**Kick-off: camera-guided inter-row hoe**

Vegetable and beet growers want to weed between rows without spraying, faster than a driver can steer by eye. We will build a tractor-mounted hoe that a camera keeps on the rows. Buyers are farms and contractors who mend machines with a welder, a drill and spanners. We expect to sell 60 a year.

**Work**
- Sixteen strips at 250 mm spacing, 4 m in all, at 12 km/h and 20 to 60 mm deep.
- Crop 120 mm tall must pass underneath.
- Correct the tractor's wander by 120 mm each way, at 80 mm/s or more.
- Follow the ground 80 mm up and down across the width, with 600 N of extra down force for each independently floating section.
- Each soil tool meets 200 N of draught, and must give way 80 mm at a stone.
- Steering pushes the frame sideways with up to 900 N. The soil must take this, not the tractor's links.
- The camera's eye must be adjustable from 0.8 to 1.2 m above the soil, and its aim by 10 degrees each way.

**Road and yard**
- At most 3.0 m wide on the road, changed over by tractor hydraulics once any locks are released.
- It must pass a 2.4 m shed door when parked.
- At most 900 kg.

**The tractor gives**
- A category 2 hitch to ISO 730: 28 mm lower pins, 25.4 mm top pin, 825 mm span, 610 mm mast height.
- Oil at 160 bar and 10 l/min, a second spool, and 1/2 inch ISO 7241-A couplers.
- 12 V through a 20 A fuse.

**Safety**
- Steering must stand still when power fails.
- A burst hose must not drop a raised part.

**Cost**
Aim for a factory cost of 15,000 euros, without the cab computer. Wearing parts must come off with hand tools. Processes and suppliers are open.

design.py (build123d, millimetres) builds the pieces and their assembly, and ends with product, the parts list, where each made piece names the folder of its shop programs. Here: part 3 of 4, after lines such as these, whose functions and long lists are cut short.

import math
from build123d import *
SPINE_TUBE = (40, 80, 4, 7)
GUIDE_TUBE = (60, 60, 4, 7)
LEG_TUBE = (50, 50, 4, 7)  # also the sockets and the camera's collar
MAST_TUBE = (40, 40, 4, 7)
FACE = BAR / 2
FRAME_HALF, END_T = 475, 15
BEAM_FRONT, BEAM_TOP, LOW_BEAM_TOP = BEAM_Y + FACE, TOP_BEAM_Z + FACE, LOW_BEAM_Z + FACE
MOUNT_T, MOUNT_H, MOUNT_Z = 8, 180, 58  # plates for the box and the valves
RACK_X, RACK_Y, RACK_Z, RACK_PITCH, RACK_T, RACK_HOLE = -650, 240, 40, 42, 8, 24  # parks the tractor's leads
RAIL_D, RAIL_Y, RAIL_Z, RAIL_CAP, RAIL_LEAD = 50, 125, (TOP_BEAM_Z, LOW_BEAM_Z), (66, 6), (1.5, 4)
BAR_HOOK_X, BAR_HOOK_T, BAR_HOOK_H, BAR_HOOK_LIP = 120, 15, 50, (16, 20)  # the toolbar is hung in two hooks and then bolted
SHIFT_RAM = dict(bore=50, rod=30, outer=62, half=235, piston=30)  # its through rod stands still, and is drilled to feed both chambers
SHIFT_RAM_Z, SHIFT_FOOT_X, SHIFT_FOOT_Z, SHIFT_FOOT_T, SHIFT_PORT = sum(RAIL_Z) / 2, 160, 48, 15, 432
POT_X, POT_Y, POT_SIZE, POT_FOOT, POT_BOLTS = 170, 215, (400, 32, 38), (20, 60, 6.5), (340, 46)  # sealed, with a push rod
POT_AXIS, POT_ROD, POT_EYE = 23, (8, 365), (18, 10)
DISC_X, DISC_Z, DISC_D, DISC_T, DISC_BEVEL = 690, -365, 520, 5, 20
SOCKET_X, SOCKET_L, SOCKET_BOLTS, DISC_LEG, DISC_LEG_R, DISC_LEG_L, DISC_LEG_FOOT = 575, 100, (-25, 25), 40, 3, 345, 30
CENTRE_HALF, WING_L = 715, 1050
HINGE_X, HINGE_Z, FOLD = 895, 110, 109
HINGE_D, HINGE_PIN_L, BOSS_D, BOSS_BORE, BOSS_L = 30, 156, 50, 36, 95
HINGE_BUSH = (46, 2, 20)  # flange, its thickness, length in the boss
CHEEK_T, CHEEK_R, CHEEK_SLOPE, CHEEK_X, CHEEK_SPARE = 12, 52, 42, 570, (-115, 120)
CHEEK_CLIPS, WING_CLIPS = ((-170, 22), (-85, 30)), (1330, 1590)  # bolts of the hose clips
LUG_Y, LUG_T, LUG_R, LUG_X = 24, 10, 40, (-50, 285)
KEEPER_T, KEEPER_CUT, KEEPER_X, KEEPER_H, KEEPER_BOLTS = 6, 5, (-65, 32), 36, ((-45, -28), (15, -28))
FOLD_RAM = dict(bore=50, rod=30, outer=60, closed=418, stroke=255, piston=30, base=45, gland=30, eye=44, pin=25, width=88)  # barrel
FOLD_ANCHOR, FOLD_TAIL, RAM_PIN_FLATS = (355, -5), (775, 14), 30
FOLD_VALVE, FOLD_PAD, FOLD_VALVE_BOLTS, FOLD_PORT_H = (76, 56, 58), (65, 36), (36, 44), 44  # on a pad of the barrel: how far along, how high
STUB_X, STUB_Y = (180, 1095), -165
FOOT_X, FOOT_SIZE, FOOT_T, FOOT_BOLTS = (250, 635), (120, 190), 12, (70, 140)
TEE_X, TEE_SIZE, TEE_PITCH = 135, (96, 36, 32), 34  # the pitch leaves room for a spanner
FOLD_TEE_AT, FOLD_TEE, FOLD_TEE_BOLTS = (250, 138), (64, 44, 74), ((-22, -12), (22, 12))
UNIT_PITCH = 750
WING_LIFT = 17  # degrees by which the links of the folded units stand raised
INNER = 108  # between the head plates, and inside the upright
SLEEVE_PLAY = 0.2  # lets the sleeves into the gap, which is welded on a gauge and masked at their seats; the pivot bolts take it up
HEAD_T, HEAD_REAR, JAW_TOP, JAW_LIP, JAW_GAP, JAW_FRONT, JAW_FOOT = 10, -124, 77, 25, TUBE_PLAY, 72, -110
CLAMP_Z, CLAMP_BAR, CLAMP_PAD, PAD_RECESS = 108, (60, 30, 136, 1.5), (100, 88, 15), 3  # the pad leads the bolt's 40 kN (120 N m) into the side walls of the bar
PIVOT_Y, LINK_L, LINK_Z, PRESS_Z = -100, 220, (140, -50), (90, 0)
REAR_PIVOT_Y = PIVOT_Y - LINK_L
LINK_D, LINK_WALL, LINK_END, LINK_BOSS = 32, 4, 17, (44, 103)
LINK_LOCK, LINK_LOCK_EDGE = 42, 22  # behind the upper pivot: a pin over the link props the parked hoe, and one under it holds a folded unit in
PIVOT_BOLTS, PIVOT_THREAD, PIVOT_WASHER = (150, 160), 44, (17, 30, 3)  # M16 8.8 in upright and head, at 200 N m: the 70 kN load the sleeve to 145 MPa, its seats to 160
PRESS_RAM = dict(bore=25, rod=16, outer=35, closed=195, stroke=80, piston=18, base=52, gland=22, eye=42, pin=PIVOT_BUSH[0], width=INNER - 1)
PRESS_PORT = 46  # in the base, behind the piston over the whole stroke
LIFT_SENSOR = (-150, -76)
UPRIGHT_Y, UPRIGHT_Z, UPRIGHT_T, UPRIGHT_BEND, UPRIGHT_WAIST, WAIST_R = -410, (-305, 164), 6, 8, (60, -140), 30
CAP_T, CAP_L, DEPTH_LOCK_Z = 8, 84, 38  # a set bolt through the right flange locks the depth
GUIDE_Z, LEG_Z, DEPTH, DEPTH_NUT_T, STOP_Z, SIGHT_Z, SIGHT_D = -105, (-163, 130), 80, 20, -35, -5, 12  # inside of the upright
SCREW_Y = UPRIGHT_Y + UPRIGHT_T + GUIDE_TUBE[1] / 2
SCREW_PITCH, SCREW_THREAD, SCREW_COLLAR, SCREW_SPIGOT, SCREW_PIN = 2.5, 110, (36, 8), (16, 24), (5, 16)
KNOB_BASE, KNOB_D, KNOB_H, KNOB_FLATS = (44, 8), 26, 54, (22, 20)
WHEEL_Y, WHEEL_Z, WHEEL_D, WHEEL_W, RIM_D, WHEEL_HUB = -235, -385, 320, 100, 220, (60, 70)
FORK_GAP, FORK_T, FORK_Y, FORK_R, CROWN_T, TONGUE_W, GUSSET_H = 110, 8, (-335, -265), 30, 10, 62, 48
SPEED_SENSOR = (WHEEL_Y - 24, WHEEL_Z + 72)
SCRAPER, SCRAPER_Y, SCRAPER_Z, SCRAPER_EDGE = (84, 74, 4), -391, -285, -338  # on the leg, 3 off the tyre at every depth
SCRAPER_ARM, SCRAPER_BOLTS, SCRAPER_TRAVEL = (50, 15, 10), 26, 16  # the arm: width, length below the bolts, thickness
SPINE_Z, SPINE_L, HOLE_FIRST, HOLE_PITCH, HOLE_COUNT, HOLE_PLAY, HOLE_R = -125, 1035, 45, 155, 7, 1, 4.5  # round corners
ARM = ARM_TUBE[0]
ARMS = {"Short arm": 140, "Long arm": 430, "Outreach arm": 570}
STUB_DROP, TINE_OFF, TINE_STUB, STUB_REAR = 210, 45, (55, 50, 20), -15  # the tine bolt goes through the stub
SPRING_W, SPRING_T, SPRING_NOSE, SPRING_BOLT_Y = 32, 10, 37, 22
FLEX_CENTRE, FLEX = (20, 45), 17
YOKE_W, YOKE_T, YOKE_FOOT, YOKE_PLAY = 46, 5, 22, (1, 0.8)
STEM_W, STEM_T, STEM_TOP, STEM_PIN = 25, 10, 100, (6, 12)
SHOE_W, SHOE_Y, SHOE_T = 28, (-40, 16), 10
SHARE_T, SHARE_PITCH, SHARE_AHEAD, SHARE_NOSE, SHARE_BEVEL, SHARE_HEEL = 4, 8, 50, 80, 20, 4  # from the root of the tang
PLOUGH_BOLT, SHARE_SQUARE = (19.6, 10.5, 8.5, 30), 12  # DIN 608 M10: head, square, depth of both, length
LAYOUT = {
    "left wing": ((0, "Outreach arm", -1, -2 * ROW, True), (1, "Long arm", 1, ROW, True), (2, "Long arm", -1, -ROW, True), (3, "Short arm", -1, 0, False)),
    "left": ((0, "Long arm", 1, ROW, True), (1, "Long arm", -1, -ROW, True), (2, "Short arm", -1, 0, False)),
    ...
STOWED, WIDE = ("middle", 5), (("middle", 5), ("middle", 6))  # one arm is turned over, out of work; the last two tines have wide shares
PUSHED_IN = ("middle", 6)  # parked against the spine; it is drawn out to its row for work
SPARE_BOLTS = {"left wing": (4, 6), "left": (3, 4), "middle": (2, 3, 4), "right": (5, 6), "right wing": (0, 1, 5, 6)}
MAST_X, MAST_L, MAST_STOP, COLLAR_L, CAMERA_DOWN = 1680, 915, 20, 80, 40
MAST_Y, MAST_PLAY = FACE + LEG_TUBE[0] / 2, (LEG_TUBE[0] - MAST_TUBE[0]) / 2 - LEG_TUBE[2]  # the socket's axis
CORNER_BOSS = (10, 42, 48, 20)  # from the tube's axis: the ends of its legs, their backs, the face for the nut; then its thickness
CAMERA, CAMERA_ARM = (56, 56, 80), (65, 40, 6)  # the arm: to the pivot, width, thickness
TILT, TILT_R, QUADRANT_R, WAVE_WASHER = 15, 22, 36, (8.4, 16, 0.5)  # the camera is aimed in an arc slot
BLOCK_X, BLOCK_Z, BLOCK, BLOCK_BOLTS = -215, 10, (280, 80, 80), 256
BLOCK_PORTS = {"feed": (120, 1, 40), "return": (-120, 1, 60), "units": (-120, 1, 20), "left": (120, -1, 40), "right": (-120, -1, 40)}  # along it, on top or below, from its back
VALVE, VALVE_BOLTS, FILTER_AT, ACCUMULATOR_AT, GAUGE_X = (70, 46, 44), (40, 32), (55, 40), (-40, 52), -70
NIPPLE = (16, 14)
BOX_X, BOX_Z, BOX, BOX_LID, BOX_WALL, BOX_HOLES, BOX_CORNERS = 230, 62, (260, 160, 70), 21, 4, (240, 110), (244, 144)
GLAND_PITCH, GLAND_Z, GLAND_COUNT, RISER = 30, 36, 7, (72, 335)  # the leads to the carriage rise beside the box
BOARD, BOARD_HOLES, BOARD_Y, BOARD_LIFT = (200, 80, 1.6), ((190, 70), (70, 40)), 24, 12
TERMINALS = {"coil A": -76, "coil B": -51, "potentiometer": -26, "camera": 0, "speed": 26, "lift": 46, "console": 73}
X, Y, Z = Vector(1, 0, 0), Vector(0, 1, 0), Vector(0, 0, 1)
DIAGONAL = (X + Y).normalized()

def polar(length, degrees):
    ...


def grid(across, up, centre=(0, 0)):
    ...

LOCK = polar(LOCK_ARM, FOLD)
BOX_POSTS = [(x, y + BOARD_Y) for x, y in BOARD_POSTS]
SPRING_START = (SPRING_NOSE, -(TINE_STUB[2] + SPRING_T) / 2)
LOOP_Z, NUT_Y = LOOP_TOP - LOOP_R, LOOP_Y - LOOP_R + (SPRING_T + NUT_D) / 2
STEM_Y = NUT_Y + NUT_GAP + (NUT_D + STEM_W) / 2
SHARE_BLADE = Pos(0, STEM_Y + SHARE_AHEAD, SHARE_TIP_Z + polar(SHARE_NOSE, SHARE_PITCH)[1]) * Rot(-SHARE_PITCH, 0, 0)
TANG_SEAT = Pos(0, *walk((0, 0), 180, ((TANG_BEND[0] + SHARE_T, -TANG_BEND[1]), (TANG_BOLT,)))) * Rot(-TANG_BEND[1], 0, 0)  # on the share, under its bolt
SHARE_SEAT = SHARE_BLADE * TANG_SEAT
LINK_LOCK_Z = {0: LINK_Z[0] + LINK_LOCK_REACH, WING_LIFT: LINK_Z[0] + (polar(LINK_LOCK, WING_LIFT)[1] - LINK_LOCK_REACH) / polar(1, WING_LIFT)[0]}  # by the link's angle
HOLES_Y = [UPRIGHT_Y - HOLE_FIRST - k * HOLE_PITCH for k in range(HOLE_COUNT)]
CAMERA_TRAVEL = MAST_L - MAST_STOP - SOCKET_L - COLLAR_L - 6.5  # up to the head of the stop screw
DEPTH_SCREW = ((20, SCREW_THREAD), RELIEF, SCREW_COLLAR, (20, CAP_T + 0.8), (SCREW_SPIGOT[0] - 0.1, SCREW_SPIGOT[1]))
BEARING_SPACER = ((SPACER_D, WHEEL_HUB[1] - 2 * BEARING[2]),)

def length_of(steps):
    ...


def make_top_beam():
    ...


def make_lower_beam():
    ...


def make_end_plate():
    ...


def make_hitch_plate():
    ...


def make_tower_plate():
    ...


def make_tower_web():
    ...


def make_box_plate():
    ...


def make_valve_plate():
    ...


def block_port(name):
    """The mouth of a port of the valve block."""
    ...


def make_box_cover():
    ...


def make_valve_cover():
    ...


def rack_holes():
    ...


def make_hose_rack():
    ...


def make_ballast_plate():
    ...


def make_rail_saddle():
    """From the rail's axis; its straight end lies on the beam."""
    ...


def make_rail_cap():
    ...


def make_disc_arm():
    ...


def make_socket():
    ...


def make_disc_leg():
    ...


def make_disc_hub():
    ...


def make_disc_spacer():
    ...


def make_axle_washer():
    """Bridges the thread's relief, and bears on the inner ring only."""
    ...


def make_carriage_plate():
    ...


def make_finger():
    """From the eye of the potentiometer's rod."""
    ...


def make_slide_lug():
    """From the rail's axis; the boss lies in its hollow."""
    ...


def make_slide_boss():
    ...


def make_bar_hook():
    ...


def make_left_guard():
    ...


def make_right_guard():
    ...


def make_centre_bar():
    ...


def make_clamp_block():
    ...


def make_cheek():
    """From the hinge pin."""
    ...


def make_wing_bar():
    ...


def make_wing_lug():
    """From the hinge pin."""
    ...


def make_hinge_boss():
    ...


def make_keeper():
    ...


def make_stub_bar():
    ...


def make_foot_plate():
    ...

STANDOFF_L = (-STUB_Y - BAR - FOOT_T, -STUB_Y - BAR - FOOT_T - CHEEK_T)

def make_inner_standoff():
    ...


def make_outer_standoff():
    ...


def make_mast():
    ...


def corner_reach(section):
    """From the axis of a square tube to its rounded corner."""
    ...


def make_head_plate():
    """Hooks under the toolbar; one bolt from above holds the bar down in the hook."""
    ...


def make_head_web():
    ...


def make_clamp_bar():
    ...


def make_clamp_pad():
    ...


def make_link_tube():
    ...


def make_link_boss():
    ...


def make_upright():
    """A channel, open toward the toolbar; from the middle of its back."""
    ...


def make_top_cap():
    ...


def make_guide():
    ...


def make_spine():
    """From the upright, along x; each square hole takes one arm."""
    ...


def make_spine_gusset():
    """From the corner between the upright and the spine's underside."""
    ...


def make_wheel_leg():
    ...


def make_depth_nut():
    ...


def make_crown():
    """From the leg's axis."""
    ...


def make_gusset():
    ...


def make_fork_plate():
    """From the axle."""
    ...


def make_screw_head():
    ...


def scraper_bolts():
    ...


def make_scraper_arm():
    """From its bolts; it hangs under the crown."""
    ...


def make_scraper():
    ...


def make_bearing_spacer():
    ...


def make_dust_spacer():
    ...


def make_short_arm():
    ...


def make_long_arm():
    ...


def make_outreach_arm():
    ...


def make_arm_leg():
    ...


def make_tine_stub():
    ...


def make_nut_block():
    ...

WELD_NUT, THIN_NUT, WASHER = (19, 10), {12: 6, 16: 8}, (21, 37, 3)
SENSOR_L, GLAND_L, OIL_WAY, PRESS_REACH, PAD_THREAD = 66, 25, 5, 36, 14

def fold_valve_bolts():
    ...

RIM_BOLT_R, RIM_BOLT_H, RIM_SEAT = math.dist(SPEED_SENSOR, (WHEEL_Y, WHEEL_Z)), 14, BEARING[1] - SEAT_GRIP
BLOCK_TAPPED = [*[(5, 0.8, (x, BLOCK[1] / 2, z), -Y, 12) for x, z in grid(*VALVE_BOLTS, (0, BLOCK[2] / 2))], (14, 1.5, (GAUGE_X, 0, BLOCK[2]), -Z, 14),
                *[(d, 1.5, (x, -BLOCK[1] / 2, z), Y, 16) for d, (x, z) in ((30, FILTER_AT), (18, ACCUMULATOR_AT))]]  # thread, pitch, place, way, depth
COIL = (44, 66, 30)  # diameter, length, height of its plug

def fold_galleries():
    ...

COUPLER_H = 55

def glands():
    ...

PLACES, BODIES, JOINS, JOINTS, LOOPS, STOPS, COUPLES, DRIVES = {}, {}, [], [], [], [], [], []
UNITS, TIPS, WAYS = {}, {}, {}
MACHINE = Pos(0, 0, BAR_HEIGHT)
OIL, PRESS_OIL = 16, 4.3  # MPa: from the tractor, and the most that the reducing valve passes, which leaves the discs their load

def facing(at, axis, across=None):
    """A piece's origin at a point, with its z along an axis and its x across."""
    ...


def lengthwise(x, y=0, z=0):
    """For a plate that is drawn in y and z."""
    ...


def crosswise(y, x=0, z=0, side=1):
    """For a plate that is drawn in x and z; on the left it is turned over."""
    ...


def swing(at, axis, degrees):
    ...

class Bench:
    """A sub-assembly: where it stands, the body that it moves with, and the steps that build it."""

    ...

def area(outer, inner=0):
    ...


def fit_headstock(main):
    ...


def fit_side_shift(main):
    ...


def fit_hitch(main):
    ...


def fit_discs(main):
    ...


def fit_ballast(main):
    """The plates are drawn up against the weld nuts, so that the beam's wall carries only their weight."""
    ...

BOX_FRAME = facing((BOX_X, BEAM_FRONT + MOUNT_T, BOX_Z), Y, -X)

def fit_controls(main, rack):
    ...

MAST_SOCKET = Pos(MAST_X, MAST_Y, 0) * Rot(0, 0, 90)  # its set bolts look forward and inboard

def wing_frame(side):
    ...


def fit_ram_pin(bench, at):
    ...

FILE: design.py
def fit_wing(bar, side, name):
    wing = Bench(name, wing_frame(side), name)
    beam = wing.put("Wing bar", facing((side * CENTRE_HALF, 0, 0), Z, side * X))
    lugs = [wing.put("Wing lug", crosswise(y, HINGE_X, HINGE_Z, side), Z * 50, weld=beam) for y in (-LUG_Y, LUG_Y)]
    pivot = Vector(side * HINGE_X, 0, HINGE_Z)
    boss = wing.put("Hinge boss", facing(pivot - Y * BOSS_L / 2, Y, -X), Y * 120, weld=lugs)
    if side > 0:
        socket = wing.put("Mast socket", MAST_SOCKET, Y * 100, weld=beam)
        for z in SOCKET_BOLTS:
            wing.put("Corner boss", MAST_SOCKET * Pos(0, 0, z), Y * 50, weld=socket)
    for way in (-Y, Y):
        wing.put("Hinge bush", facing(pivot + way * (BOSS_L / 2 + HINGE_BUSH[1]), -way), way * 40, press=boss)
    wing.screw("Grease nipple", Z, 40, pivot + Z * BOSS_D / 2)
    wing.put("Bar plug", facing((side * (CENTRE_HALF + WING_L), 0, 0), side * X), side * X * 30, press=beam)
    for k, x in enumerate(WING_CLIPS if side > 0 else ()):
        wing.clip(f"camera {k + 2}", (x, FACE, 0), Y, -X)
    tail = Vector(side * FOLD_TAIL[0], 0, FOLD_TAIL[1])
    anchor, eye = Vector(side * FOLD_ANCHOR[0], 0, FOLD_ANCHOR[1]), wing.point(tail) - bar.point((0, 0, 0))
    bar.joint(f"{name} lock", "slide", "carriage", f"{name} lock", (side * (HINGE_X + LOCK[0]), 0, HINGE_Z + LOCK[1]), -Y, range=[0, 160], loose=True)  # a sprung ball in its nose keeps it in
    bar.joint(f"{name} fold", "hinge", "carriage", name, pivot, side * Y, range=[0, FOLD], after={f"{name} lock": 160})
    ram = bar.ram(f"{name} fold ram", "Fold", "carriage", name, anchor, eye, side * Y)
    bar.step(ram, (side * X * 420,))
    fit_ram_pin(bar, anchor)
    pad = bar.beside(f"{name} fold ram barrel", PLACES["Fold ram barrel"][-1] * Pos(0, *FOLD_PAD[::-1]))
    pad.put("Fold valve", Pos(), Y * 80)
    pad.screw("Cap screw M6x70", Y, 80, *[(x, FOLD_VALVE[2], z) for x, z in fold_valve_bolts()])
    for k, way in enumerate((side, -side)):
        WAYS[name, k] = [(pad.body, pad.point((way * TEE_PITCH / 2, FOLD_PORT_H, FOLD_VALVE[0] / 2 + NIPPLE[1])), pad.way(-Z))]
    bar.fit(wing, wing.way(side * X) * 100, Vector(side * 300, 0, 100))
    fit_ram_pin(bar.beside(name, wing.frame), tail)
    rear = -FACE - CHEEK_T
    bar.put("Hinge pin", facing(pivot - Y * HINGE_PIN_L / 2, Y, -X), -Y * 180)
    bar.put("Keeper", crosswise(rear - KEEPER_T / 2, HINGE_X, HINGE_Z, side), -Z * 8, -Y * 60)
    bar.bolt(10, 16, -Y, *[pivot + Vector(side * x, rear - KEEPER_T, z) for x, z in KEEPER_BOLTS])
    bar.put("Lock pin", facing(pivot + Vector(side * LOCK[0], rear, LOCK[1]), -Y, X), -Y * 160, body=f"{name} lock")
    for k, (x, z) in enumerate(CHEEK_CLIPS):
        bar.clip(f"{name} {k}", pivot + Vector(side * x, rear, z), -Y, X)
        if side > 0:
            bar.clip(f"camera {k}", pivot + Vector(x, -rear, z), Y, -X)
    STOPS.append({"joint": f"{name} fold", "at": FOLD, "between": [beam, "Centre bar-1"]})
    lever = (pivot - anchor).cross((eye - anchor).normalized()).length  # least when folded, where the rod side pulls
    torque = round(OIL * area(FOLD_RAM["bore"], FOLD_RAM["rod"]) * lever / 1000, -1)
    DRIVES.append({"joint": f"{name} fold", "by": ram, "rated": torque, "peak": torque, "speed": 15, "brake": True})  # the brake is the counterbalance valve on the barrel


def fit_toolbar(main):
    bar = Bench("toolbar", MACHINE, "carriage")
    beam = bar.put("Centre bar", Pos())
    for side in (-1, 1):
        for way in (-Y, Y):
            bar.put("Cheek", crosswise(way.Y * (FACE + CHEEK_T / 2), HINGE_X, HINGE_Z, side), way * 50, weld=beam)
        for x, z in grid(*FOOT_BOLTS, (side * FOOT_X[0], 0)):
            bar.put("Clamp block", crosswise(0, x, z), Z * z, weld=beam)
    for side, name in ((-1, "left wing"), (1, "right wing")):
        fit_wing(bar, side, name)
        bar.put("Tee", Pos(side * TEE_X, 0, FACE), Z * 50)
        bar.screw("Cap screw M5x40", Z, 60, *[(side * TEE_X + x, 0, FACE + TEE_SIZE[2]) for x in (-TEE_PITCH / 2, TEE_PITCH / 2)])
    main.fit(bar, Z * (BAR_HOOK_LIP[1] + 1), -Y * 200)
    for side in (-1, 1):
        stub = Bench(f"stub {side}", MACHINE, "carriage")
        beam = stub.put("Stub bar", Pos(side * sum(STUB_X) / 2, STUB_Y, 0))
        for x, length, piece in zip(FOOT_X, STANDOFF_L, ("Inner standoff", "Outer standoff")):
            post = stub.put(piece, facing((side * x, STUB_Y + FACE, 0), Y), Y * 60, weld=beam)
            stub.put("Foot plate", crosswise(STUB_Y + FACE + length + FOOT_T / 2, x, 0, side), Y * 60, weld=post)
        for x, way in zip(STUB_X, (-side * X, side * X)):
            stub.put("Bar plug", facing((side * x, STUB_Y, 0), way), way * 30, press=beam)
        main.fit(stub, -Y * 200)
        carriage, outer = main.beside("carriage"), grid(*FOOT_BOLTS, (side * FOOT_X[1], 0))
        carriage.bolt(16, 130, -Y, *[(x, -FACE - FOOT_T, z) for x, z in grid(*FOOT_BOLTS, (side * FOOT_X[0], 0))])
        carriage.bolt(16, 50, -Y, *[(x, -FACE - CHEEK_T - FOOT_T, z) for x, z in outer])
        for way in (-1, 1):
            carriage.locknut(16, Y, *[(x, -FACE, z) for x, z in outer if z * way > 0], then=(Vector(-side * 60, 0, way * 300),))


def fit_corner_bolts(bench, *heights):
    """From the axis of socket or collar."""
    tip = corner_reach(MAST_TUBE) - MAST_PLAY * math.sqrt(2)
    bench.screw("Jam nut", DIAGONAL, 30, *[DIAGONAL * CORNER_BOSS[2] + Z * z for z in heights])
    return bench.bolt(12, 40, DIAGONAL, *[DIAGONAL * (tip + 40) + Z * z for z in heights])

def fit_camera(main):
    mast = Bench("mast", wing_frame(1), "right wing")
    foot, side = (MAST_SOCKET * Pos(-MAST_PLAY, -MAST_PLAY, -FACE)).position, LEG_TUBE[0] / 2
    pole = mast.put("Mast", Pos(foot))
    camera = Bench("camera", mast.frame * Pos(foot + Vector(MAST_PLAY, MAST_PLAY, SOCKET_L)), "camera")
    collar = camera.put("Collar", Pos())
    arm = camera.put("Camera arm", lengthwise(-side - CAMERA_ARM[2] / 2, 0, COLLAR_L / 2), -X * 30, weld=collar)
    camera.put("Collar boss", Pos(0, 0, COLLAR_L / 2), DIAGONAL * 30, weld=collar)
    eye, case = Vector(-side, CAMERA_ARM[0], COLLAR_L / 2), camera.beside("camera case")
    case.put("Camera", Pos(eye - X * CAMERA_ARM[2]) * Rot(-CAMERA_DOWN, 0, 0) * Rot(0, 180, 0), -X * 30)
    seats = eye, eye + Vector(0, *polar(TILT_R, -CAMERA_DOWN))
    washers = case.screw("Wave washer", X, 10, *seats)
    bolts = case.bolt(8, 16, X, *[at + X * WAVE_WASHER[2] for at in seats])
    mast.fit(camera, -Z * (SOCKET_L + COLLAR_L + 20))
    clamp = fit_corner_bolts(mast.beside(camera.body, camera.frame), COLLAR_L / 2)
    mast.put("Mast plug", Pos(foot + Z * MAST_L), Z * 30, press=pole)
    top = foot + Z * (MAST_L - MAST_STOP)
    stop = mast.screw("Cap screw M8x50", X, 60, top + X * MAST_TUBE[0] / 2)
    mast.locknut(8, -X, top - X * MAST_TUBE[0] / 2)
    on_wing = main.beside(mast.body, mast.frame)
    on_wing.fit(mast, Z * (SOCKET_L + 20))
    fit_corner_bolts(main.beside(mast.body, mast.frame * MAST_SOCKET), *SOCKET_BOLTS)
    mast.joint("camera height", "slide", "right wing", "camera", foot + Z * SOCKET_L, Z, range=[0, CAMERA_TRAVEL], holds_by=[clamp[0], pole])
    camera.joint("camera tilt", "hinge", "camera", case.body, eye, X, range=[-TILT, TILT], holds_by=[washers[1], arm])
    STOPS.extend({"joint": "camera tilt", "at": end, "between": [bolts[1], arm]} for end in (-TILT, TILT))
    STOPS.extend([{"joint": "camera height", "at": 0, "between": [collar, "Mast socket-1"]}, {"joint": "camera height", "at": CAMERA_TRAVEL, "between": [collar, stop[0]]}])


def fit_tine(arm, name, place, outward, wide):
    tine = Bench(name, arm.frame * place, arm.body)
    spring = tine.put("Tine spring", Pos(), body=name)  # its tail goes with the stem
    tine.put("Yoke", Pos(), Y * 63, X * 60)  # the tine bolt draws yoke, stub and spring into one stack
    tool, foot = tine.beside(name), Bench(f"{name} stem", tine.frame, name)
    tool.put("Nut block", lengthwise(0, NUT_Y, LOOP_Z) * Rot(0, 0, 90), X * 50)
    stem = foot.put("Stem", lengthwise(0))
    seat = foot.beside(name, tine.frame * SHARE_SEAT)
    seat.put("Shoe", Pos(), Y * 40, weld=stem)
    tool.fit(foot, -Z * 260)
    tool.bolt(12, 40, -Y, (0, STEM_Y - STEM_W / 2 - 40, LOOP_Z))
    tool.put("Stem linch pin", facing((STEM_T / 2, STEM_Y, STEM_TOP - STEM_PIN[1]), X), X * 50, clamp=stem)  # it hangs a loosened stem on the spring
    seat = tool.beside(name, seat.frame)
    share = seat.put("Wide share" if wide else "Share", TANG_SEAT.inverse(), Y * 20, Z * 40)
    seat.screw("Share bolt", Z, 45, (0, 0, SHARE_T))
    seat.locknut(10, -Z, (0, 0, -SHOE_T))
    arm.fit(tine, outward * 70)
    on_stub = arm.beside(arm.body, tine.frame)
    on_stub.screw("Tine bolt", Z, 65, (0, SPRING_BOLT_Y, TINE_STUB[2] / 2 + YOKE_T), then=(outward * 150,))
    on_stub.screw("Tine nut", -Z, 18, (0, SPRING_BOLT_Y, SPRING_START[1] - SPRING_T / 2), then=(outward * 150,))
    tine.joint(name, "hinge", arm.body, name, (0, *FLEX_CENTRE), -X, range=[0, FLEX], flexes=spring)
    TIPS[name] = share, tine.point((SHARE_BLADE * Pos(0, SHARE_NOSE, 0)).position)


def fit_arms(upright, unit):
    """Every arm and stem slides under its set bolts; only the one that is parked off its row has a joint."""
    tubes = {}
    for hole, piece, side, across, away in sorted(LAYOUT[unit], key=lambda arm: abs(arm[3])):
        name, out = f"{unit} arm {hole + 1}", side * X
        stub_way = out if away else -out
        stowed = Rot(180, 0, 0) if (unit, hole) == STOWED else Rot()
        arm = Bench(name, upright.frame * Pos(across - stub_way.X * TINE_OFF, HOLES_Y[hole], SPINE_Z) * stowed, name if (unit, hole) == PUSHED_IN else upright.body)
        bar = tubes[hole] = arm.put(piece, facing((0, 0, 0), Z, out))
        leg = arm.put("Arm leg", facing((0, 0, 0), out, Z), -Z * 50, weld=bar)
        arm.put("Tine stub", Pos(stub_way * (ARM + TINE_STUB[0]) / 2 - Z * STUB_DROP), stub_way * 30, weld=leg)
        arm.put("Arm plug", facing(out * (ARM / 2 - ARMS[piece]), -out), -out * 30, press=bar)
        if arm.body == name:
            gap = abs(across) - TINE_OFF - (ARM + SPINE_TUBE[0]) / 2
            arm.joint(name, "slide", upright.body, name, (0, 0, 0), out, range=[-gap, ARMS[piece] - ARM], comes_out=True)
            slide = JOINTS[-1]
        fit_tine(arm, f"{name} tine", Pos(stub_way * TINE_OFF - Z * STUB_DROP), stub_way, (unit, hole) in WIDE)
        upright.fit(arm, out * (ARMS[piece] + 60))
    bolts = upright.bolt(12, 40, Z, *[(0, HOLES_Y[hole], SPINE_Z + ARM / 2 + 40) for hole in tubes], *[(0, HOLES_Y[hole], SPINE_Z + SPINE_TUBE[1] / 2 + WELD_NUT[1]) for hole in SPARE_BOLTS[unit]])
    caps = upright.screw("Head cap", Z, 20, *[(0, HOLES_Y[hole], SPINE_Z + SPINE_TUBE[1] / 2 + WELD_NUT[1]) for hole in SPARE_BOLTS[unit]])
    JOINS.extend([cap, bolt, "press"] for cap, bolt in zip(caps, bolts[len(tubes):]))
    if unit == PUSHED_IN[0]:
        slide["holds_by"] = [dict(zip(tubes, bolts))[PUSHED_IN[1]], tubes[PUSHED_IN[1]]]


def fit_sensor(bench, tip, outer_face, y, z):
    bench.screw("Inductive sensor", -X, 80, (-tip, y, z))
    bench.screw("Sensor nut", -X, 40, (-outer_face, y, z))


def fit_wheel(upright, unit):
    leg = Bench(f"{unit} leg", upright.frame, f"{unit} leg")
    column = leg.put("Wheel leg", Pos(0, SCREW_Y, LEG_Z[0]))
    nut = leg.put("Depth nut", Pos(0, SCREW_Y, LEG_Z[1] + DEPTH_NUT_T / 2), Z * 30, weld=column)
    crown = leg.put("Crown", Pos(0, SCREW_Y, LEG_Z[0] - CROWN_T / 2), -Z * 30, weld=column)
    leg.put("Gusset", lengthwise(0, SCREW_Y + LEG_TUBE[1] / 2, LEG_Z[0]), Y * 100, weld=[column, crown])
    for side in (-1, 1):
        leg.put("Fork plate", lengthwise(side * (FORK_GAP + FORK_T) / 2, WHEEL_Y, WHEEL_Z), side * X * 30, weld=crown)
    leg.put("Scraper arm", crosswise(SCRAPER_Y + SCRAPER_ARM[2] / 2, 0, SCRAPER_Z), -Z * 30, weld=crown)
    leg.put("Scraper", crosswise(SCRAPER_Y - SCRAPER[2] / 2, 0, SCRAPER_Z), -Y * 30)  # its bolts come clear of the upright at hoeing depth
    leg.bolt(8, 16, -Y, *[(x, SCRAPER_Y - SCRAPER[2], SCRAPER_Z) for x in scraper_bolts()])
    depth = f"{unit} depth screw"
    screw = leg.put("Depth screw", Pos(0, SCREW_Y, UPRIGHT_Z[1] - length_of(DEPTH_SCREW[:3])), Z * 130, body=depth)
    upright.fit(leg, -Z * 520)
    shoulder = UPRIGHT_Z[1] + DEPTH_SCREW[3][1]
    head = upright.put("Screw head", Pos(0, SCREW_Y, shoulder), Z * 40, body=depth)
    upright.put("Spring pin", facing((-KNOB_D / 2, SCREW_Y, shoulder + SCREW_PIN[1]), X), X * 40, body=depth, press=head)
    stop = upright.screw("Cap screw M10x16", -Y, 30, (0, UPRIGHT_Y, STOP_Z))[0]
    lock = upright.bolt(12, 40, X, (LEG_TUBE[0] / 2 + 40, SCREW_Y, DEPTH_LOCK_Z))[0]
    wheel, axle = Bench(f"{unit} wheel", upright.frame, f"{unit} wheel"), Vector(0, WHEEL_Y, WHEEL_Z)
    rim = wheel.copy("Wheel rim", facing(axle, X))
    wheel.step([rim, wheel.copy("Tyre", facing(axle, X))], ())
    seat = length_of(BEARING_SPACER) / 2
    wheel.bearing(axle - X * seat, -X, leg.body, rim)
    wheel.put("Bearing spacer", facing(axle - X * seat, X), X * 80, body=leg.body)
    wheel.bearing(axle + X * seat, X, leg.body, rim)
    for way in (-X, X):
        wheel.put("Dust spacer", facing(axle + way * WHEEL_HUB[1] / 2, way), way * 30, body=leg.body)
    upright.fit(wheel, Vector(0, 200, -200))
    in_fork = upright.beside(leg.body)
    in_fork.screw("Axle bolt", X, 170, axle + X * (FORK_GAP / 2 + FORK_T))
    in_fork.locknut(20, -X, axle - X * (FORK_GAP / 2 + FORK_T))
    if unit == "middle":
        fit_sensor(in_fork, RIM_BOLT_H + 3, FORK_GAP / 2 + FORK_T, *SPEED_SENSOR)
    upright.joint(depth, "hinge", upright.body, depth, (0, SCREW_Y, UPRIGHT_Z[1]), Z, range=[0, 360 * DEPTH / SCREW_PITCH])
    upright.joint(f"{unit} depth", "slide", upright.body, leg.body, (0, SCREW_Y, GUIDE_Z), -Z, range=[0, DEPTH], holds_by=[lock, column])
    upright.joint(wheel.name, "hinge", leg.body, wheel.body, axle, -X)
    COUPLES.append({"follows": f"{unit} depth", "drive": depth, "ratio": SCREW_PITCH / 360, "between": [nut, screw]})
    STOPS.extend({"joint": f"{unit} depth", "at": at, "between": [column, stop]} for at in (0, DEPTH))


def link_angle(ram_length):
    offset = PRESS_Z[0] - PRESS_Z[1]
    return math.degrees(math.asin((LINK_L**2 + offset**2 - ram_length**2) / (2 * LINK_L * offset)))


def fit_unit(main, unit, carrier, frame, lift, port_side):
    reach, rise = polar(LINK_L, lift)
    upright = Bench(f"{unit} unit", frame * Pos(0, LINK_L - reach, rise), f"{unit} unit")
    channel = upright.put("Upright", Pos(0, UPRIGHT_Y, 0))
    guide = Bench(f"{unit} guide", upright.frame, upright.body)
    sleeve = guide.put("Guide", Pos(0, SCREW_Y, GUIDE_Z), weld=channel)
    guide.put("Weld nut", facing((GUIDE_TUBE[0] / 2, SCREW_Y, DEPTH_LOCK_Z), X), X * 30, weld=sleeve)
    upright.fit(guide, Y * 120)
    upright.put("Top cap", Pos(0, SCREW_Y, UPRIGHT_Z[1] + CAP_T / 2), Z * 30, weld=channel)
    spine = upright.put("Spine", facing((0, UPRIGHT_Y, SPINE_Z), Z, -Y), -Y * 50, weld=channel)
    upright.put("Spine gusset", lengthwise(0, UPRIGHT_Y, SPINE_Z - SPINE_TUBE[1] / 2), -Z * 50, weld=[channel, spine])
    JOINS.extend([nut, spine, "weld"] for nut in upright.screw("Weld nut", Z, 30, *[(0, y, SPINE_Z + SPINE_TUBE[1] / 2) for y in HOLES_Y]))
    upright.put("Spine plug", facing((0, UPRIGHT_Y - SPINE_L, SPINE_Z), -Y, X), -Y * 30, press=spine)
    head, lock = Bench(f"{unit} head", frame, carrier), f"{unit} link lock"
    out = -port_side * X  # the pin goes in from the side that has no hose, which is the upper one on a folded wing
    pin = out * (INNER / 2 + HEAD_T) + Vector(0, PIVOT_Y - LINK_LOCK, LINK_LOCK_Z[lift])
    head.joint(lock, "slide", carrier, lock, pin, out, range=[0, 160], loose=True)
    for label, z in zip(("upper", "lower"), LINK_Z):
        name, pivot = f"{unit} {label} link", Vector(0, PIVOT_Y, z)
        travel = {"range": [link_angle(PRESS_RAM["closed"] + PRESS_RAM["stroke"]) - lift, link_angle(PRESS_RAM["closed"]) - lift], "after": {lock: 160}} if label == "lower" else {}
        head.joint(f"{unit} float" if travel else name, "hinge", carrier, name, pivot, -X, **travel)
    upright.joint(f"{unit} level", "hinge", f"{unit} lower link", upright.body, (0, REAR_PIVOT_Y, LINK_Z[1]), X)
    LOOPS.append({"between": [f"{unit} upper link", upright.body], "at": upright.point((0, REAR_PIVOT_Y, LINK_Z[0])), "axis": upright.way(X)})
    fit_wheel(upright, unit)
    for label, z in zip(("upper", "lower"), LINK_Z):
        link = Bench(f"{unit} {label} link", frame * swing((0, PIVOT_Y, z), -X, lift), f"{unit} {label} link")
        bar = link.put("Link tube", facing((0, PIVOT_Y - LINK_L / 2, z), X, Y))
        bosses = [link.put("Link boss", facing((-LINK_BOSS[1] / 2, y, z), X), way * 40, weld=bar) for y, way in ((PIVOT_Y, Y), (REAR_PIVOT_Y, -Y))]
        for way in (-X, X):
            bushes = link.screw("Pivot bush", way, 30, *[Vector(0, y, z) + way * LINK_BOSS[1] / 2 for y in (PIVOT_Y, REAR_PIVOT_Y)])
            JOINS.extend([bush, boss, "press"] for bush, boss in zip(bushes, bosses))
        link.step([link.copy("Pivot sleeve", facing(((SLEEVE_PLAY - INNER) / 2, y, z), X), body) for y, body in ((PIVOT_Y, carrier), (REAR_PIVOT_Y, upright.body))], (X * 120,))
        upright.fit(link, Y * 100)
    anchor, eye = Vector(0, PIVOT_Y, PRESS_Z[0]), Vector(0, PIVOT_Y - reach, PRESS_Z[1] + rise)
    press = Bench(f"{unit} ram", frame, carrier)
    ram = press.ram(f"{unit} ram", "Pressure", carrier, upright.body, anchor, eye, port_side * X)
    press.step(ram, ())
    press.step([press.copy("Pivot sleeve", facing(at + X * (SLEEVE_PLAY - INNER) / 2, X), body) for at, body in ((anchor, carrier), (eye, upright.body))], (X * 120,))
    upright.fit(press, Vector(0, *polar(300, -lift)))
    upright.pivot_bolts(PIVOT_BOLTS[0], INNER + 2 * UPRIGHT_T, *[(0, REAR_PIVOT_Y, z) for z in (*LINK_Z, PRESS_Z[1])])
    web = head.put("Head web", crosswise(-FACE - HEAD_T / 2, 0, 5))
    plates = [head.put("Head plate", lengthwise(side * (INNER + HEAD_T) / 2), side * X * 30, weld=web) for side in (-1, 1)]
    head.put("Clamp bar", Pos(0, 0, CLAMP_Z), X * 150, weld=plates)
    upright.fit(head, Y * 200)
    on_head = upright.beside(carrier, frame)
    on_head.pivot_bolts(PIVOT_BOLTS[1], INNER + 2 * HEAD_T, *[(0, PIVOT_Y, z) for z in (*LINK_Z, PRESS_Z[0])])
    on_head.put("Lock pin", facing(pin, out, port_side * Y), out * 160, body=lock)
    if unit == "middle":
        fit_sensor(on_head, LINK_D / 2 + 3, INNER / 2 + HEAD_T, *LIFT_SENSOR)
    fit_arms(upright, unit)
    on_bar = main.beside(carrier, frame)
    on_bar.put("Clamp pad", Pos(0, 0, FACE), Z * 30, -Y * 200)
    on_bar.fit(upright, -Z * (JAW_LIP + 1), -Y * 600)
    on_bar.screw("Clamp nut", Z, 30, (0, 0, CLAMP_Z + CLAMP_BAR[1] / 2))
    on_bar.bolt(16, 80, Z, (0, 0, FACE + CLAMP_PAD[2] - PAD_RECESS + 80))
    STOPS.extend({"joint": f"{unit} float", "at": at, "between": list(ram)} for at in travel["range"])
    torque = round(PRESS_OIL * area(PRESS_RAM["bore"]) * LINK_L * PRESS_Z[0] / math.hypot(LINK_L, PRESS_Z[0]) / 1000, -1)  # 43 bar give 800 N of down force
    DRIVES.append({"joint": f"{unit} float", "by": ram, "rated": torque, "peak": torque, "speed": 60})  # it only presses down, as hard as the reducing valve is set: the ground, the lock pin or the end of its stroke carries the unit
    UNITS[unit] = head, upright


MAIN = Bench("hoe", MACHINE, "headstock")
RACK = fit_headstock(MAIN)
fit_side_shift(MAIN)
fit_controls(MAIN, RACK)
fit_hitch(MAIN)
fit_discs(MAIN)
fit_ballast(MAIN)
fit_toolbar(MAIN)
fit_unit(MAIN, "middle", "carriage", MACHINE, 0, 1)
for SIDE, LABEL in ((-1, "left"), (1, "right")):
    fit_unit(MAIN, LABEL, "carriage", MACHINE * Pos(SIDE * UNIT_PITCH, STUB_Y, 0), 0, -SIDE)
    fit_unit(MAIN, f"{LABEL} wing", f"{LABEL} wing", wing_frame(SIDE) * Pos(2 * SIDE * UNIT_PITCH, 0, 0), WING_LIFT, -SIDE)
fit_camera(MAIN)

# Supplies, all from the tractor:
# - oil, 160 bar and 10 l/min, feed and return -> filter -> relief, 180 bar -> 4/3 valve -> a shock relief in each line -> two hoses -> both ends of the shift ram's rod
# - the same feed -> reducing and relieving valve, 0 to 43 bar, with gauge and accumulator -> two distributors in line -> five pressure rams; what a rising unit pushes out fills the accumulator, or goes to return
# - oil from a second spool -> two hoses -> twin distributor -> counterbalance valve with restrictors on each fold ram -> its base end, and by a pipe its rod end
# - 12 V, 20 A fuse at the battery -> cab console -> console lead -> J1 -> 7.5 A fuse on the board
# - 12 V, 2.5 A each: valve coils on J2 and J3, switched by Q1 and Q2; without power the valve springs shut, and the tractor's spool cuts the oil
# - 5 V, 0.1 A from U2: controller, CAN port, and the potentiometer on J4
# - 12 V, 0.3 A behind a 0.5 A resettable fuse: speed sensor on J5, lift sensor on J6, camera on J7; the camera's Ethernet pairs pass through the board to the console lead
# What goes to the carriage arches over in line with the side shift's middle, and has slack for both ends of its travel
CABLES = []
FRAME, CARRIAGE = Bench("", MACHINE, "headstock"), Bench("", MACHINE, "carriage")


def on(bench, *points):
    """Points of a lead on one body; a point may have its direction beside it."""
    return [(bench.body, bench.point(p[0]), bench.way(p[1])) if len(p) == 2 else (bench.body, bench.point(p), None) for p in points]


def lead(d, *stretches):
    points = [point for stretch in stretches for point in stretch]
    even = lambda k: ((points[k][1] - points[k - 1][1]).normalized() + (points[k + 1][1] - points[k][1]).normalized())
    CABLES.append({"d": d, "finish": "black rubber", "through": [[body, at, (way or even(k)).normalized()] for k, (body, at, way) in enumerate(points)]})


def back(stretch):
    return [(body, at, way and -way) for body, at, way in reversed(stretch)]


def toward(side, stretch):
    """A clip's stretch, run to the right or to the left."""
    return stretch if side > 0 else back(stretch)


def from_block(name):
    """Out of a port of the valve block; from an upper one, on through the cover."""
    port, up = block_port(name), BLOCK_PORTS[name][1]
    return on(FRAME, (port, up * Z), *[((port.X, port.Y, BEAM_TOP + 5), Z)] * (up > 0))


def shift_port(side):
    return on(FRAME, ((side * SHIFT_PORT, RAIL_Y + SHIFT_RAM["rod"] / 2 + NIPPLE[1], SHIFT_RAM_Z), -Y))


def press_port(unit):
    body = f"{unit} ram barrel"
    barrel = Bench("", PLACES["Pressure ram barrel"][int(BODIES[body][0].rpartition("-")[2]) - 1], body)
    return on(barrel, ((PRESS_REACH + 32, 0, PRESS_PORT), -X), ((PRESS_REACH, 0, PRESS_PORT), -X))


def tee_port(side, k=None):
    """The port on top, or one of those behind, counted from the middle of the machine."""
    if k is None:
        return on(CARRIAGE, ((side * TEE_X, 0, FACE + TEE_SIZE[2] + NIPPLE[1]), -Z))
    return on(CARRIAGE, ((side * (TEE_X + (k - 1) * TEE_PITCH), -TEE_SIZE[1] / 2 - NIPPLE[1], FACE + TEE_SIZE[2] / 2), -Y))


def fold_tee_port(k, side=0):
    """Into the port on top of a gallery, or out of one of its ends."""
    (x, z), y = FOLD_TEE_AT, FACE - fold_galleries()[k]
    return on(CARRIAGE, ((x + side * (FOLD_TEE[0] / 2 + NIPPLE[1]), y, z), side * X) if side else ((x, y, z + FOLD_TEE[1] / 2 + NIPPLE[1]), -Z))


def parked(k):
    top = Vector(rack_holes()[k], RACK_Y, RACK_Z + RACK_T / 2 + COUPLER_H)
    return on(FRAME, (top, -Z))


def from_box(k):
    """From a terminal of the board out through its gland."""
    box, x = Bench("", MACHINE * BOX_FRAME, "headstock"), glands()[k]
    return on(box, ((list(TERMINALS.values())[k], BOARD_Y - BOARD[1] / 2 + 2, BOARD_LIFT + BOARD[2] + 4), -Y), ((x, BOX_WALL + 2 - BOX[1] / 2, GLAND_Z), -Y), ((x, -BOX[1] / 2 - GLAND_L, GLAND_Z), -Y))


def over_shift(k, across, along, arch):
    """From a gland round under the box, up through the cover, and in an arch beside the fold hoses to the carriage."""
    gland, x, y = BOX_X - glands()[k], RISER[0] + across, RISER[1] + along
    rise = on(FRAME, (((gland + x) / 2, y + 5 + 2 * along, -45 - (gland - x) / 2), -X), ((x, y, -40), Z), ((x, y, BEAM_TOP + 5), Z), (x + 40 + 2 * across, y - 45, 210 + along - across), (arch - 45, 238 + 2 * along, 215 + 3 * across))
    return from_box(k) + rise + on(FRAME, ((arch, 222, 275), Z))


def lay_hoses():
    lead(15, from_block("return"), on(FRAME, (-140, 338, 228), (-260, 305, 252), (-432, 260, 250), (-640, RACK_Y, 235), (-745, RACK_Y, 195)), parked(3))
    lead(15, from_block("feed"), on(FRAME, (-385, 325, 240), (-497, 305, 290), (-635, 260, 318), (-765, RACK_Y, 270)), parked(4))
    lead(10, from_block("left"), on(FRAME, ((-345, 288, -86), Vector(-0.4, -1, 0)), (-408, 232, -60)), shift_port(-1))
    lead(10, from_block("right"), on(FRAME, ((-75, 285, -88), Vector(0.8, -1, 0)), (0, 255, -70), (110, 262, -10)), WAYS["box plate"], on(FRAME, (335, 265, 0), (415, 220, -32)), shift_port(1))
    for k in (0, 1):  # the fold
        x, y = rack_holes()[2 - k], FACE - fold_galleries()[k]
        lead(10, back(parked(2 - k)), on(FRAME, ((x + 75, RACK_Y - 5 - 15 * k, 190 - 18 * k), X), (-480, 212 - 22 * k, 178)), WAYS["beam 0", k], WAYS["beam 1", k],
             on(FRAME, (170, 211 - 22 * k, 182), ((FOLD_TEE_AT[0] - 6 + 12 * k, 205 - 22 * k, 260), Z)), fold_tee_port(k))
        across = on(CARRIAGE, (150, y + 15 + 9 * k, 164 - 8 * k)) + back(WAYS["plate 1", k]) + back(WAYS["plate -1", k]) + on(CARRIAGE, (-210, 62 - 24 * k, 172))
        for side, name, stretch in ((1, "right wing", []), (-1, "left wing", across)):
            lead(10, fold_tee_port(k, side), stretch, on(CARRIAGE, ((side * 480, (0.5 - k) * TEE_PITCH, 158), side * X), ((side * 520, (0.5 - k) * TEE_PITCH, 120), -Z)), WAYS[name, k])
    lead(10, from_block("units"), on(FRAME, ((-102, 285, 225), Vector(0, -0.6, 1))), on(CARRIAGE, ((-TEE_X, 0, 190), -Z)), tee_port(-1))
    lead(10, tee_port(-1, 0), on(CARRIAGE, ((-103, -72, 108), Z), (-88, -62, 190), ((10, -45, 232), X), (115, -15, 180)), tee_port(1))
    lead(10, tee_port(1, 0), on(CARRIAGE, ((108, -95, 66), -Y)), press_port("middle"))
    for side, label in ((-1, "left"), (1, "right")):
        flip = lambda *points: [(side * x, y, z) for x, y, z in points]
        lead(10, tee_port(side, 1), on(CARRIAGE, *flip((150, -140, 72), (235, -240, 55), (318, -262, -50), (403, -280, -170), (470, -292, -203), (535, -305, -147), (590, -315, 5))), press_port(label))
        wing = Bench("", wing_frame(side), f"{label} wing")
        lead(10, tee_port(side, 2), on(CARRIAGE, *flip((190, -95, 90), (290, -112, 114), (420, -110, 114), (578, -92, 130))), *[toward(side, WAYS[f"{label} wing {k}"]) for k in (0, 1)],
             on(CARRIAGE, *flip((890, -86, 158)), ((side * 1000, -94, 140), side * X)), on(wing, *flip((1135, -104, -108), (1240, -125, -45), (1345, -148, 55))), press_port(f"{label} wing"))


def lay_leads():
    lead(9, from_box(6), on(FRAME, ((125, 290, -76), Vector(-0.6, -1, 0)), (40, 268, -52), (-90, 270, -5)), back(WAYS["valve plate"]), on(FRAME, (-380, 266, 2), ((-442, 300, 35), Vector(0, 1, 1)), (-470, 318, 120), (-545, 290, 165), (-620, 262, 158)), parked(0))
    for k in (0, 1):  # the coils, by way of the gap between the beams
        plug = Vector(BLOCK_X + (0.5 - k) * (VALVE[0] + COIL[1]), BEAM_FRONT + MOUNT_T + BLOCK[2] / 2 + 14, BLOCK_Z + BLOCK[1] / 2 + COIL[0] + 12)
        x, y, z = BOX_X - glands()[k], 372 + 8 * k, -30 - 8 * k
        lead(6, from_box(k), on(FRAME, ((x - 8, 295, -70), Vector(-0.4, -1, 0)), ((x - 70, 245, z), -X), ((-15, 245, z + 55), -X), ((-52, 290, z + 60), Y), ((-52, y - 10, 62), Z),
                                ((-95, y, plug.Z), -X), ((plug.X + 30, y, plug.Z), -X), (plug, -Y)))
    x, z = BOX_X - glands()[2], LOW_BEAM_TOP + POT_AXIS
    lead(5, from_box(2), on(FRAME, ((x, 275, z), -Y), ((x, POT_Y + POT_SIZE[1] / 2, z), -Y)))
    head, upright = UNITS["middle"]
    along = lambda k: on(CARRIAGE, ((222 + 9 * k, 42 + 10 * k, 240), -Z), ((150, 50 + 10 * k, 192), -X), ((-30, 50 + 10 * k, 193), -X), ((-76 - 8 * k, 0, 175), Vector(0, -1, -0.6)))
    speed, lift = Vector(-RIM_BOLT_H - 3 - SENSOR_L, *SPEED_SENSOR), Vector(-LINK_D / 2 - 3 - SENSOR_L, *LIFT_SENSOR)
    lead(5, over_shift(4, -4, -4, 222), along(0), on(head, (-76, -70, 120), (-84, -140, 110)), on(upright, (-95, -240, 20), (-80, -350, -60), (-110, -340, -150)), on(upright.beside("middle leg"), (-135, -285, -270), (speed, X)))
    lead(5, over_shift(5, -4, 4, 231), along(1), on(head, (-84, -55, 100), (-86, -72, 20), (-118, -130, -45), (lift, X)))
    # The camera's lead leaves the cheek on the axis of the hinge, so that folding only twists its loop
    wing = Bench("", wing_frame(1), "right wing")
    coil = [(MAST_X + 36 + 2.2 * k, *polar(100 + 14 * (k // 4 % 2), 90 * k + 135)) for k in range(20)]
    gland = Bench("", PLACES["Camera"][0], "camera case")
    lead(8, over_shift(3, 4, 0, 270), on(CARRIAGE, ((270, 35, 235), -Z), (335, 62, 168), ((420, 82, 156), X), ((645, 82, 156), X)), *[back(WAYS[f"camera {k}"]) for k in (0, 1)], on(CARRIAGE, ((HINGE_X, 135, HINGE_Z), Y)),
         on(wing, (935, 185, 160), (1050, 165, 245), (1190, 105, 170), (1260, 64, 45)), *[back(WAYS[f"camera {k}"]) for k in (2, 3)], on(wing, (1640, 58, 38), (1670, 26, 80), (1696, -25, 86), *coil, (1745, 5, 145), (1700, -35, 205), (1645, -22, 215)),
         on(gland, ((CAMERA[0] / 2, -CAMERA[2] / 2 - 110, 0), Y), ((CAMERA[0] / 2, -CAMERA[2] / 2 - 12, 0), Y)))


lay_hoses()
lay_leads()

# What each piece is

S355, S235, C45, CRMO, SPRING, WEAR = "structural steel S355", "mild steel S235", "steel C45", "alloy steel 42CrMo4", "spring steel", "wear steel 450 HB"
GREEN, BLACK, PALE, WORN, ZINC = "#1f6a32 paint", "black paint", "#d9d6cf paint", "#7d6652 paint", "zinc steel"
SHIFT_NAME = "through-rod hydraulic cylinder 50/30 x 300, 210 bar, foot mounted, ported through both rod ends"
FOLD_NAME = "double-acting hydraulic cylinder 50/30 x 255, 210 bar, cross tubes, valve pad and transfer pipe"
PRESS_NAME = "single-acting hydraulic cylinder 25/16 x 80, 160 bar, bushed cross tubes"
WHEEL_NAME = "depth wheel 320 x 100 with unpressurised tyre"
POT_NAME = "sealed linear potentiometer with push rod and ball eye, 5 kohm, 330 stroke, 5 V, IP67"
BOX_NAME = "die-cast enclosure 260 x 160, IP67"


def made(material, finish, *names):
    return {name: {"folder": name.lower().replace(" ", "_"), "material": material, "finish": finish} for name in names}


def bought(name, finish, grams, *threads, material="steel"):
    return {"bought": name, "finish": finish, "material": material, "grams": grams, **({"threads": threads} if threads else {})}


def thread(d, pitch, start, run, male=False):
    return {"male": male, "d": d, "pitch": pitch, "from": Vector(start), "to": Vector(start) + run}


BLOCK_THREADS = [thread(d, pitch, at, way * length) for d, pitch, at, way, length in BLOCK_TAPPED]
BOX_THREADS = [*[thread(4, 0.7, (x, y, BOX[2]), -Z * 12) for x, y in grid(*BOX_CORNERS)], *[thread(3, 0.5, (x, y, BOARD_LIFT), -Z * 7) for x, y in BOX_POSTS],
               *[thread(16, 1.5, (x, -BOX[1] / 2, GLAND_Z), Y * BOX_WALL) for x in glands()]]
STANDARDS = {"Bolt": "ISO4017", "Cap screw": "ISO4762", "Locknut": "ISO10511"}
PIECES = {
    **made(S355, GREEN, "Lower beam", "Top beam", "End plate", "Hitch plate", "Tower plate", "Tower web", "Rail saddle", "Box plate", "Valve plate", "Hose rack",
           "Socket", "Carriage plate", "Finger", "Slide lug", "Slide boss", "Bar hook", "Disc arm", "Disc leg", "Disc hub", "Centre bar", "Clamp block", "Cheek", "Wing bar", "Wing lug", "Hinge boss", "Mast socket", "Corner boss", "Keeper", "Stub bar", "Foot plate",
           "Inner standoff", "Outer standoff", "Head plate", "Head web", "Clamp bar", "Link tube", "Link boss", "Top cap", "Guide", "Spine", "Spine gusset", "Wheel leg", "Depth nut", "Crown",
           "Gusset", "Fork plate", "Scraper arm", "Short arm", "Long arm", "Outreach arm", "Arm leg", "Tine stub"),
    **made(S235, GREEN, "Upright", "Box cover", "Valve cover", "Left guard", "Right guard", "Scraper", "Ballast plate"),
    **made(S355, ZINC, "Rail cap", "Clamp pad", "Nut block", "Bearing spacer", "Dust spacer", "Disc spacer", "Axle washer", "Screw head"),
    **made(S355, PALE, "Mast", "Collar"),
    "Collar boss": {"folder": "corner_boss", "material": S355, "finish": PALE},
    **made(S235, PALE, "Camera arm"),
    **made(S235, BLACK, "Yoke"),
    **made(S355, BLACK, "Stem", "Shoe"),
    **made(CRMO, ZINC, "Lower pin", "Top pin", "Disc axle", "Hinge pin", "Ram pin"),
    **made(C45, ZINC, "Depth screw"),
    **made("hardened shaft steel", "chrome", "Rail"),
    **made("phosphor bronze", "bronze", "Hinge bush"),
    **made("stainless steel 304", "stainless steel", "Pivot sleeve"),
    **made(SPRING, BLACK, "Tine spring"),
    **made(WEAR, WORN, "Share", "Wide share", "Disc"),
    **made("FR4", "green plastic", "Interface board"),
    "Shift ram barrel": bought(SHIFT_NAME, GREEN, 7500),
    "Shift ram rod": bought(SHIFT_NAME, "chrome", 4900, thread(16, 2, (0, 0, -FRAME_HALF), Z * 32)),
    "Fold ram barrel": bought(FOLD_NAME, BLACK, 4300, *[thread(6, 1, (x, FOLD_PAD[1], FOLD_PAD[0] + z), -Y * PAD_THREAD) for x, z in fold_valve_bolts()]),
    "Fold ram rod": bought(FOLD_NAME, "chrome", 2900),
    "Pressure ram barrel": bought(PRESS_NAME, GREEN, 1330),
    "Pressure ram rod": bought(PRESS_NAME, "chrome", 780),
    "Fold valve": bought("flanged double counterbalance valve with restrictors, G1/4, 210 bar", ZINC, 1600),
    "Slide bush": bought("PTFE-lined bronze bush 50 x 60 x 60", "bronze", 440, material="bronze"),
    "Wiper": bought("press-in rod wiper 50 x 60 x 7", "black rubber", 12, material="rubber NBR"),
    "Hub seal": bought("radial shaft seal 35 x 52 x 7 with dust lip", "black rubber", 14, material="rubber NBR"),
    "Hub cap": bought("pressed hub cap for a 45 bore", GREEN, 75),
    "Bearing inner ring": {"bought": "BEARING 6204"},
    "Bearing outer ring": {"bought": "BEARING 6204"},
    "Disc bearing inner ring": {"bought": "BEARING 6205"},
    "Disc bearing outer ring": {"bought": "BEARING 6205"},
    "Axle bolt": bought("plain-shank hexagon bolt ISO 4014, 20 x 160", ZINC, 450, thread(20, 2.5, (0, 0, -108), -Z * 52, male=True)),
    "Grommet": bought("split grommet for a 32 hole in a 2 wall", "black rubber", 4, material="rubber EPDM"),
    "Hose clip": bought("rubber-lined hose clip DIN 3016, size 10", ZINC, 9),
    "Twin clamp": bought("twin hose clamp DIN 3015-3, size 10", "black plastic", 30, material="PP"),
    "Circlip": {**bought("circlip DIN 472 52 x 2", "blackened steel", 8, material="spring steel"), "flexible": True},
    "Pivot bush": bought("PTFE-lined flanged bush 30 x 34 x 26", "bronze", 48, material="bronze"),
    "Tyre": bought(WHEEL_NAME, "black rubber", 3200, material="rubber"),
    "Wheel rim": bought(WHEEL_NAME, "dark grey paint", 2600),
    "Bar plug": bought("ribbed tube plug 100 x 100", "black plastic", 40, material="LDPE"),
    "Spine plug": bought("ribbed tube plug 80 x 40", "black plastic", 15, material="LDPE"),
    "Disc arm plug": bought("ribbed tube plug 90 x 90", "black plastic", 33, material="LDPE"),
    "Arm plug": bought("ribbed tube plug 35 x 35", "black plastic", 6, material="LDPE"),
    "Mast plug": bought("ribbed tube plug 40 x 40", "black plastic", 7, material="LDPE"),
    "Head cap": bought("push-on cap for an 18 hexagon", "black plastic", 3, material="LDPE"),
    "Top link ball": bought("top link ball, category 2", "blackened steel", 650),

    "Hitch linch pin": bought("linch pin 10 x 45 with spring clip", ZINC, 45),
    "Leg linch pin": bought("linch pin 10 x 60 with spring clip", ZINC, 55),
    "Leg stop pin": bought("spring pin ISO 8752 10 x 50", ZINC, 19, material="spring steel"),
    "Stem linch pin": bought("linch pin 6 x 32 with spring clip", ZINC, 20),
    "Lock pin": bought("detent pin 20 x 140 with pull ring", ZINC, 390),
    "Spring pin": bought("spring pin ISO 8752 5 x 26", "blackened steel", 3, material="spring steel"),
    "Grease nipple": bought("grease nipple DIN 71412 M6", ZINC, 4, thread(6, 1, (0, 0, 0), -Z * 5, male=True)),
    "Potentiometer body": bought(POT_NAME, "aluminium", 750, material="aluminium"),
    "Potentiometer slider": bought(POT_NAME, "stainless steel", 160, material="stainless steel 304"),
    "Inductive sensor": bought("inductive sensor M12 x 1, PNP, 12 V 10 mA", "nickel", 30, thread(12, 1, (0, 0, 0), Z * SENSOR_L, male=True), material="brass"),
    "Camera": bought("Ethernet colour camera 12 V 2 W, 6 mm lens, IP67", PALE, 380, *[thread(8, 1.25, (0, y, 0), X * 14) for y in (0, TILT_R)], material="aluminium"),
    "Valve block": bought("CETOP 3 manifold with flow regulator, main relief, two shock reliefs and a reducing and relieving valve", "aluminium", 5600, *BLOCK_THREADS, material="aluminium"),
    "Solenoid valve": bought("4/3 solenoid valve CETOP 3, closed centre, 12 V 2.5 A", BLACK, 2000),
    "Filter": bought("pressure filter 10 micron with clog indicator", BLACK, 700, thread(30, 1.5, (0, 0, 0), -Z * 14, male=True)),
    "Accumulator": bought("diaphragm accumulator 0.32 l, 210 bar, charged to 15 bar", BLACK, 1300, thread(18, 1.5, (0, 0, 0), -Z * 14, male=True)),
    "Gauge": bought("pressure gauge 50 mm, 60 bar", "stainless steel", 130, thread(14, 1.5, (0, 0, 0), -Z * 12, male=True), material="stainless steel 304"),
    "Tee": bought("hydraulic distributor, four ports G1/4", ZINC, 700),
    "Fold tee": bought("twin hydraulic distributor, two galleries of three ports G1/4", ZINC, 1400),
    "Quick coupler": bought("quick coupler ISO 7241-A 1/2 inch, male", ZINC, 220),
    "Console plug": bought("circular plug, 12 poles, 12 V 13 A, IP67", "black plastic", 70, material="PA6"),
    "Control box": bought(BOX_NAME, "grey paint", 1150, *BOX_THREADS, material="aluminium"),
    "Control box lid": bought("lid with gasket for a 260 x 160 die-cast enclosure", "grey paint", 600, material="aluminium"),
    "Gland": {"bought": "GLAND M16"},
    "Weld nut": bought("weld nut DIN 929 M12", GREEN, 15, thread(12, 1.75, (0, 0, 0), Z * WELD_NUT[1]), material=S235),
    "Sensor nut": {"bought": "ISO4035 M12x1"},
    "Tine bolt": bought("fine-thread hexagon bolt ISO 8676, 12 x 1.5, 50 long", ZINC, 60, thread(12, 1.5, (0, 0, 0), -Z * 50, male=True)),
    "Tine nut": {"bought": "ISO10511 M12x1.5"},
    "Share bolt": bought("plough bolt DIN 608 with flush head and square neck, 10 x 30", "blackened steel", 22, thread(10, 1.5, (0, 0, -PLOUGH_BOLT[2]), -Z * (PLOUGH_BOLT[3] - PLOUGH_BOLT[2]), male=True)),
    "Clamp nut": {"bought": "ISO4035 M16"},
    "Guard screw": {"bought": "ISO7380 M8x35"},
    "Board screw": {"bought": "ISO7045 M3x6"},
    "Wave washer": {"bought": "DIN137 M8"},
    "Jam nut": {"bought": "ISO4035 M12"},
    "Washer M16": {"bought": "ISO7089 M16"},
    "Washer M20": {"bought": "ISO7089 M20"},
    **{name: {"bought": name.replace(kind, standard)} for name in PLACES for kind, standard in STANDARDS.items() if name.startswith(kind)},
    **{f"Bolt M16x{length}": bought(f"plain-shank hexagon bolt ISO 4014, 16 x {length}, class 8.8", ZINC, grams, thread(16, 2, (0, 0, PIVOT_THREAD - length), -Z * PIVOT_THREAD, male=True))
       for length, grams in zip(PIVOT_BOLTS, (265, 280))},
}
PIECES["Depth screw"]["threads"] = [thread(20, SCREW_PITCH, (0, 0, 0), Z * SCREW_THREAD, male=True)]
PIECES["Head plate"]["threads"] = [thread(12, 1, (*LIFT_SENSOR, -HEAD_T / 2), Z * HEAD_T)]
PIECES["Fork plate"]["threads"] = [thread(12, 1, (SPEED_SENSOR[0] - WHEEL_Y, SPEED_SENSOR[1] - WHEEL_Z, -FORK_T / 2), Z * FORK_T)]
PIECES["Depth nut"]["threads"] = [thread(20, SCREW_PITCH, (0, 0, -DEPTH_NUT_T / 2), Z * DEPTH_NUT_T)]


def copies(piece, shape):
    return [place * shape for place in PLACES[piece]]


def at_work(shift, floats, turned, flex=0):
    """Moves along the rows: the carriage steers, each unit follows the ground, wheels and discs roll, and the tines give."""
    return {"side shift": shift, **{f"{unit} float": angle - WING_LIFT * ("wing" in unit) for unit, angle in zip(LAYOUT, floats)},
            **{f"{unit} wheel": turned for unit in LAYOUT}, **{f"{side} disc": turned * WHEEL_D / DISC_D for side in ("left", "right")},
            **{f"{unit} arm {hole + 1} tine": flex for unit, arms in LAYOUT.items() for hole, *_ in arms if (unit, hole) != STOWED}}


if __name__ == "__main__":
    assembly = Compound(children=[
        *copies("Lower beam", make_lower_beam()),  # Lower beam
        *copies("Top beam", make_top_beam()),  # Top beam
        *copies("End plate", make_end_plate()),  # End plate
        *copies("Hitch plate", make_hitch_plate()),  # Hitch plate
        *copies("Tower plate", make_tower_plate()),  # Tower plate
        *copies("Tower web", make_tower_web()),  # Tower web
        *copies("Rail saddle", make_rail_saddle()),  # Rail saddle
        *copies("Box plate", make_box_plate()),  # Box plate
        *copies("Valve plate", make_valve_plate()),  # Valve plate
        *copies("Hose rack", make_hose_rack()),  # Hose rack
        *copies("Socket", make_socket()),  # Socket
        *copies("Carriage plate", make_carriage_plate()),  # Carriage plate
        *copies("Finger", make_finger()),  # Finger
        *copies("Slide lug", make_slide_lug()),  # Slide lug
        *copies("Slide boss", make_slide_boss()),  # Slide boss
        *copies("Bar hook", make_bar_hook()),  # Bar hook
        *copies("Disc arm", make_disc_arm()),  # Disc arm
        *copies("Disc leg", make_disc_leg()),  # Disc leg
        *copies("Disc hub", make_disc_hub()),  # Disc hub
        *copies("Centre bar", make_centre_bar()),  # Centre bar
        *copies("Clamp block", make_clamp_block()),  # Clamp block
        *copies("Cheek", make_cheek()),  # Cheek
        *copies("Wing bar", make_wing_bar()),  # Wing bar
        *copies("Wing lug", make_wing_lug()),  # Wing lug
        *copies("Hinge boss", make_hinge_boss()),  # Hinge boss
        *copies("Keeper", make_keeper()),  # Keeper
        *copies("Stub bar", make_stub_bar()),  # Stub bar
        *copies("Foot plate", make_foot_plate()),  # Foot plate
        *copies("Inner standoff", make_inner_standoff()),  # Inner standoff
        *copies("Outer standoff", make_outer_standoff()),  # Outer standoff
        *copies("Head plate", make_head_plate()),  # Head plate
        *copies("Head web", make_head_web()),  # Head web
        *copies("Link tube", make_link_tube()),  # Link tube
        *copies("Link boss", make_link_boss()),  # Link boss
        *copies("Top cap", make_top_cap()),  # Top cap
        *copies("Guide", make_guide()),  # Guide
        *copies("Spine", make_spine()),  # Spine
        *copies("Spine gusset", make_spine_gusset()),  # Spine gusset
        *copies("Wheel leg", make_wheel_leg()),  # Wheel leg
        *copies("Depth nut", make_depth_nut()),  # Depth nut
        *copies("Crown", make_crown()),  # Crown
        *copies("Gusset", make_gusset()),  # Gusset
        *copies("Fork plate", make_fork_plate()),  # Fork plate
        *copies("Scraper arm", make_scraper_arm()),  # Scraper arm
        *copies("Short arm", make_short_arm()),  # Short arm
        *copies("Long arm", make_long_arm()),  # Long arm
        *copies("Outreach arm", make_outreach_arm()),  # Outreach arm
        *copies("Arm leg", make_arm_leg()),  # Arm leg
        *copies("Tine stub", make_tine_stub()),  # Tine stub
        *copies("Upright", make_upright()),  # Upright
        *copies("Box cover", make_box_cover()),  # Box cover
        *copies("Valve cover", make_valve_cover()),  # Valve cover
        *copies("Left guard", make_left_guard()),  # Left guard
        *copies("Right guard", make_right_guard()),  # Right guard
        *copies("Ballast plate", make_ballast_plate()),  # Ballast plate
        *copies("Scraper", make_scraper()),  # Scraper
        *copies("Rail cap", make_rail_cap()),  # Rail cap
        *copies("Clamp bar", make_clamp_bar()),  # Clamp bar
        *copies("Clamp pad", make_clamp_pad()),  # Clamp pad
        *copies("Nut block", make_nut_block()),  # Nut block
        *copies("Bearing spacer", make_bearing_spacer()),  # Bearing spacer
        *copies("Dust spacer", make_dust_spacer()),  # Dust spacer
        *copies("Disc spacer", make_disc_spacer()),  # Disc spacer
        *copies("Axle washer", make_axle_washer()),  # Axle washer
        *copies("Screw head", make_screw_head()),  # Screw head
        *copies("Mast", make_mast()),  # Mast
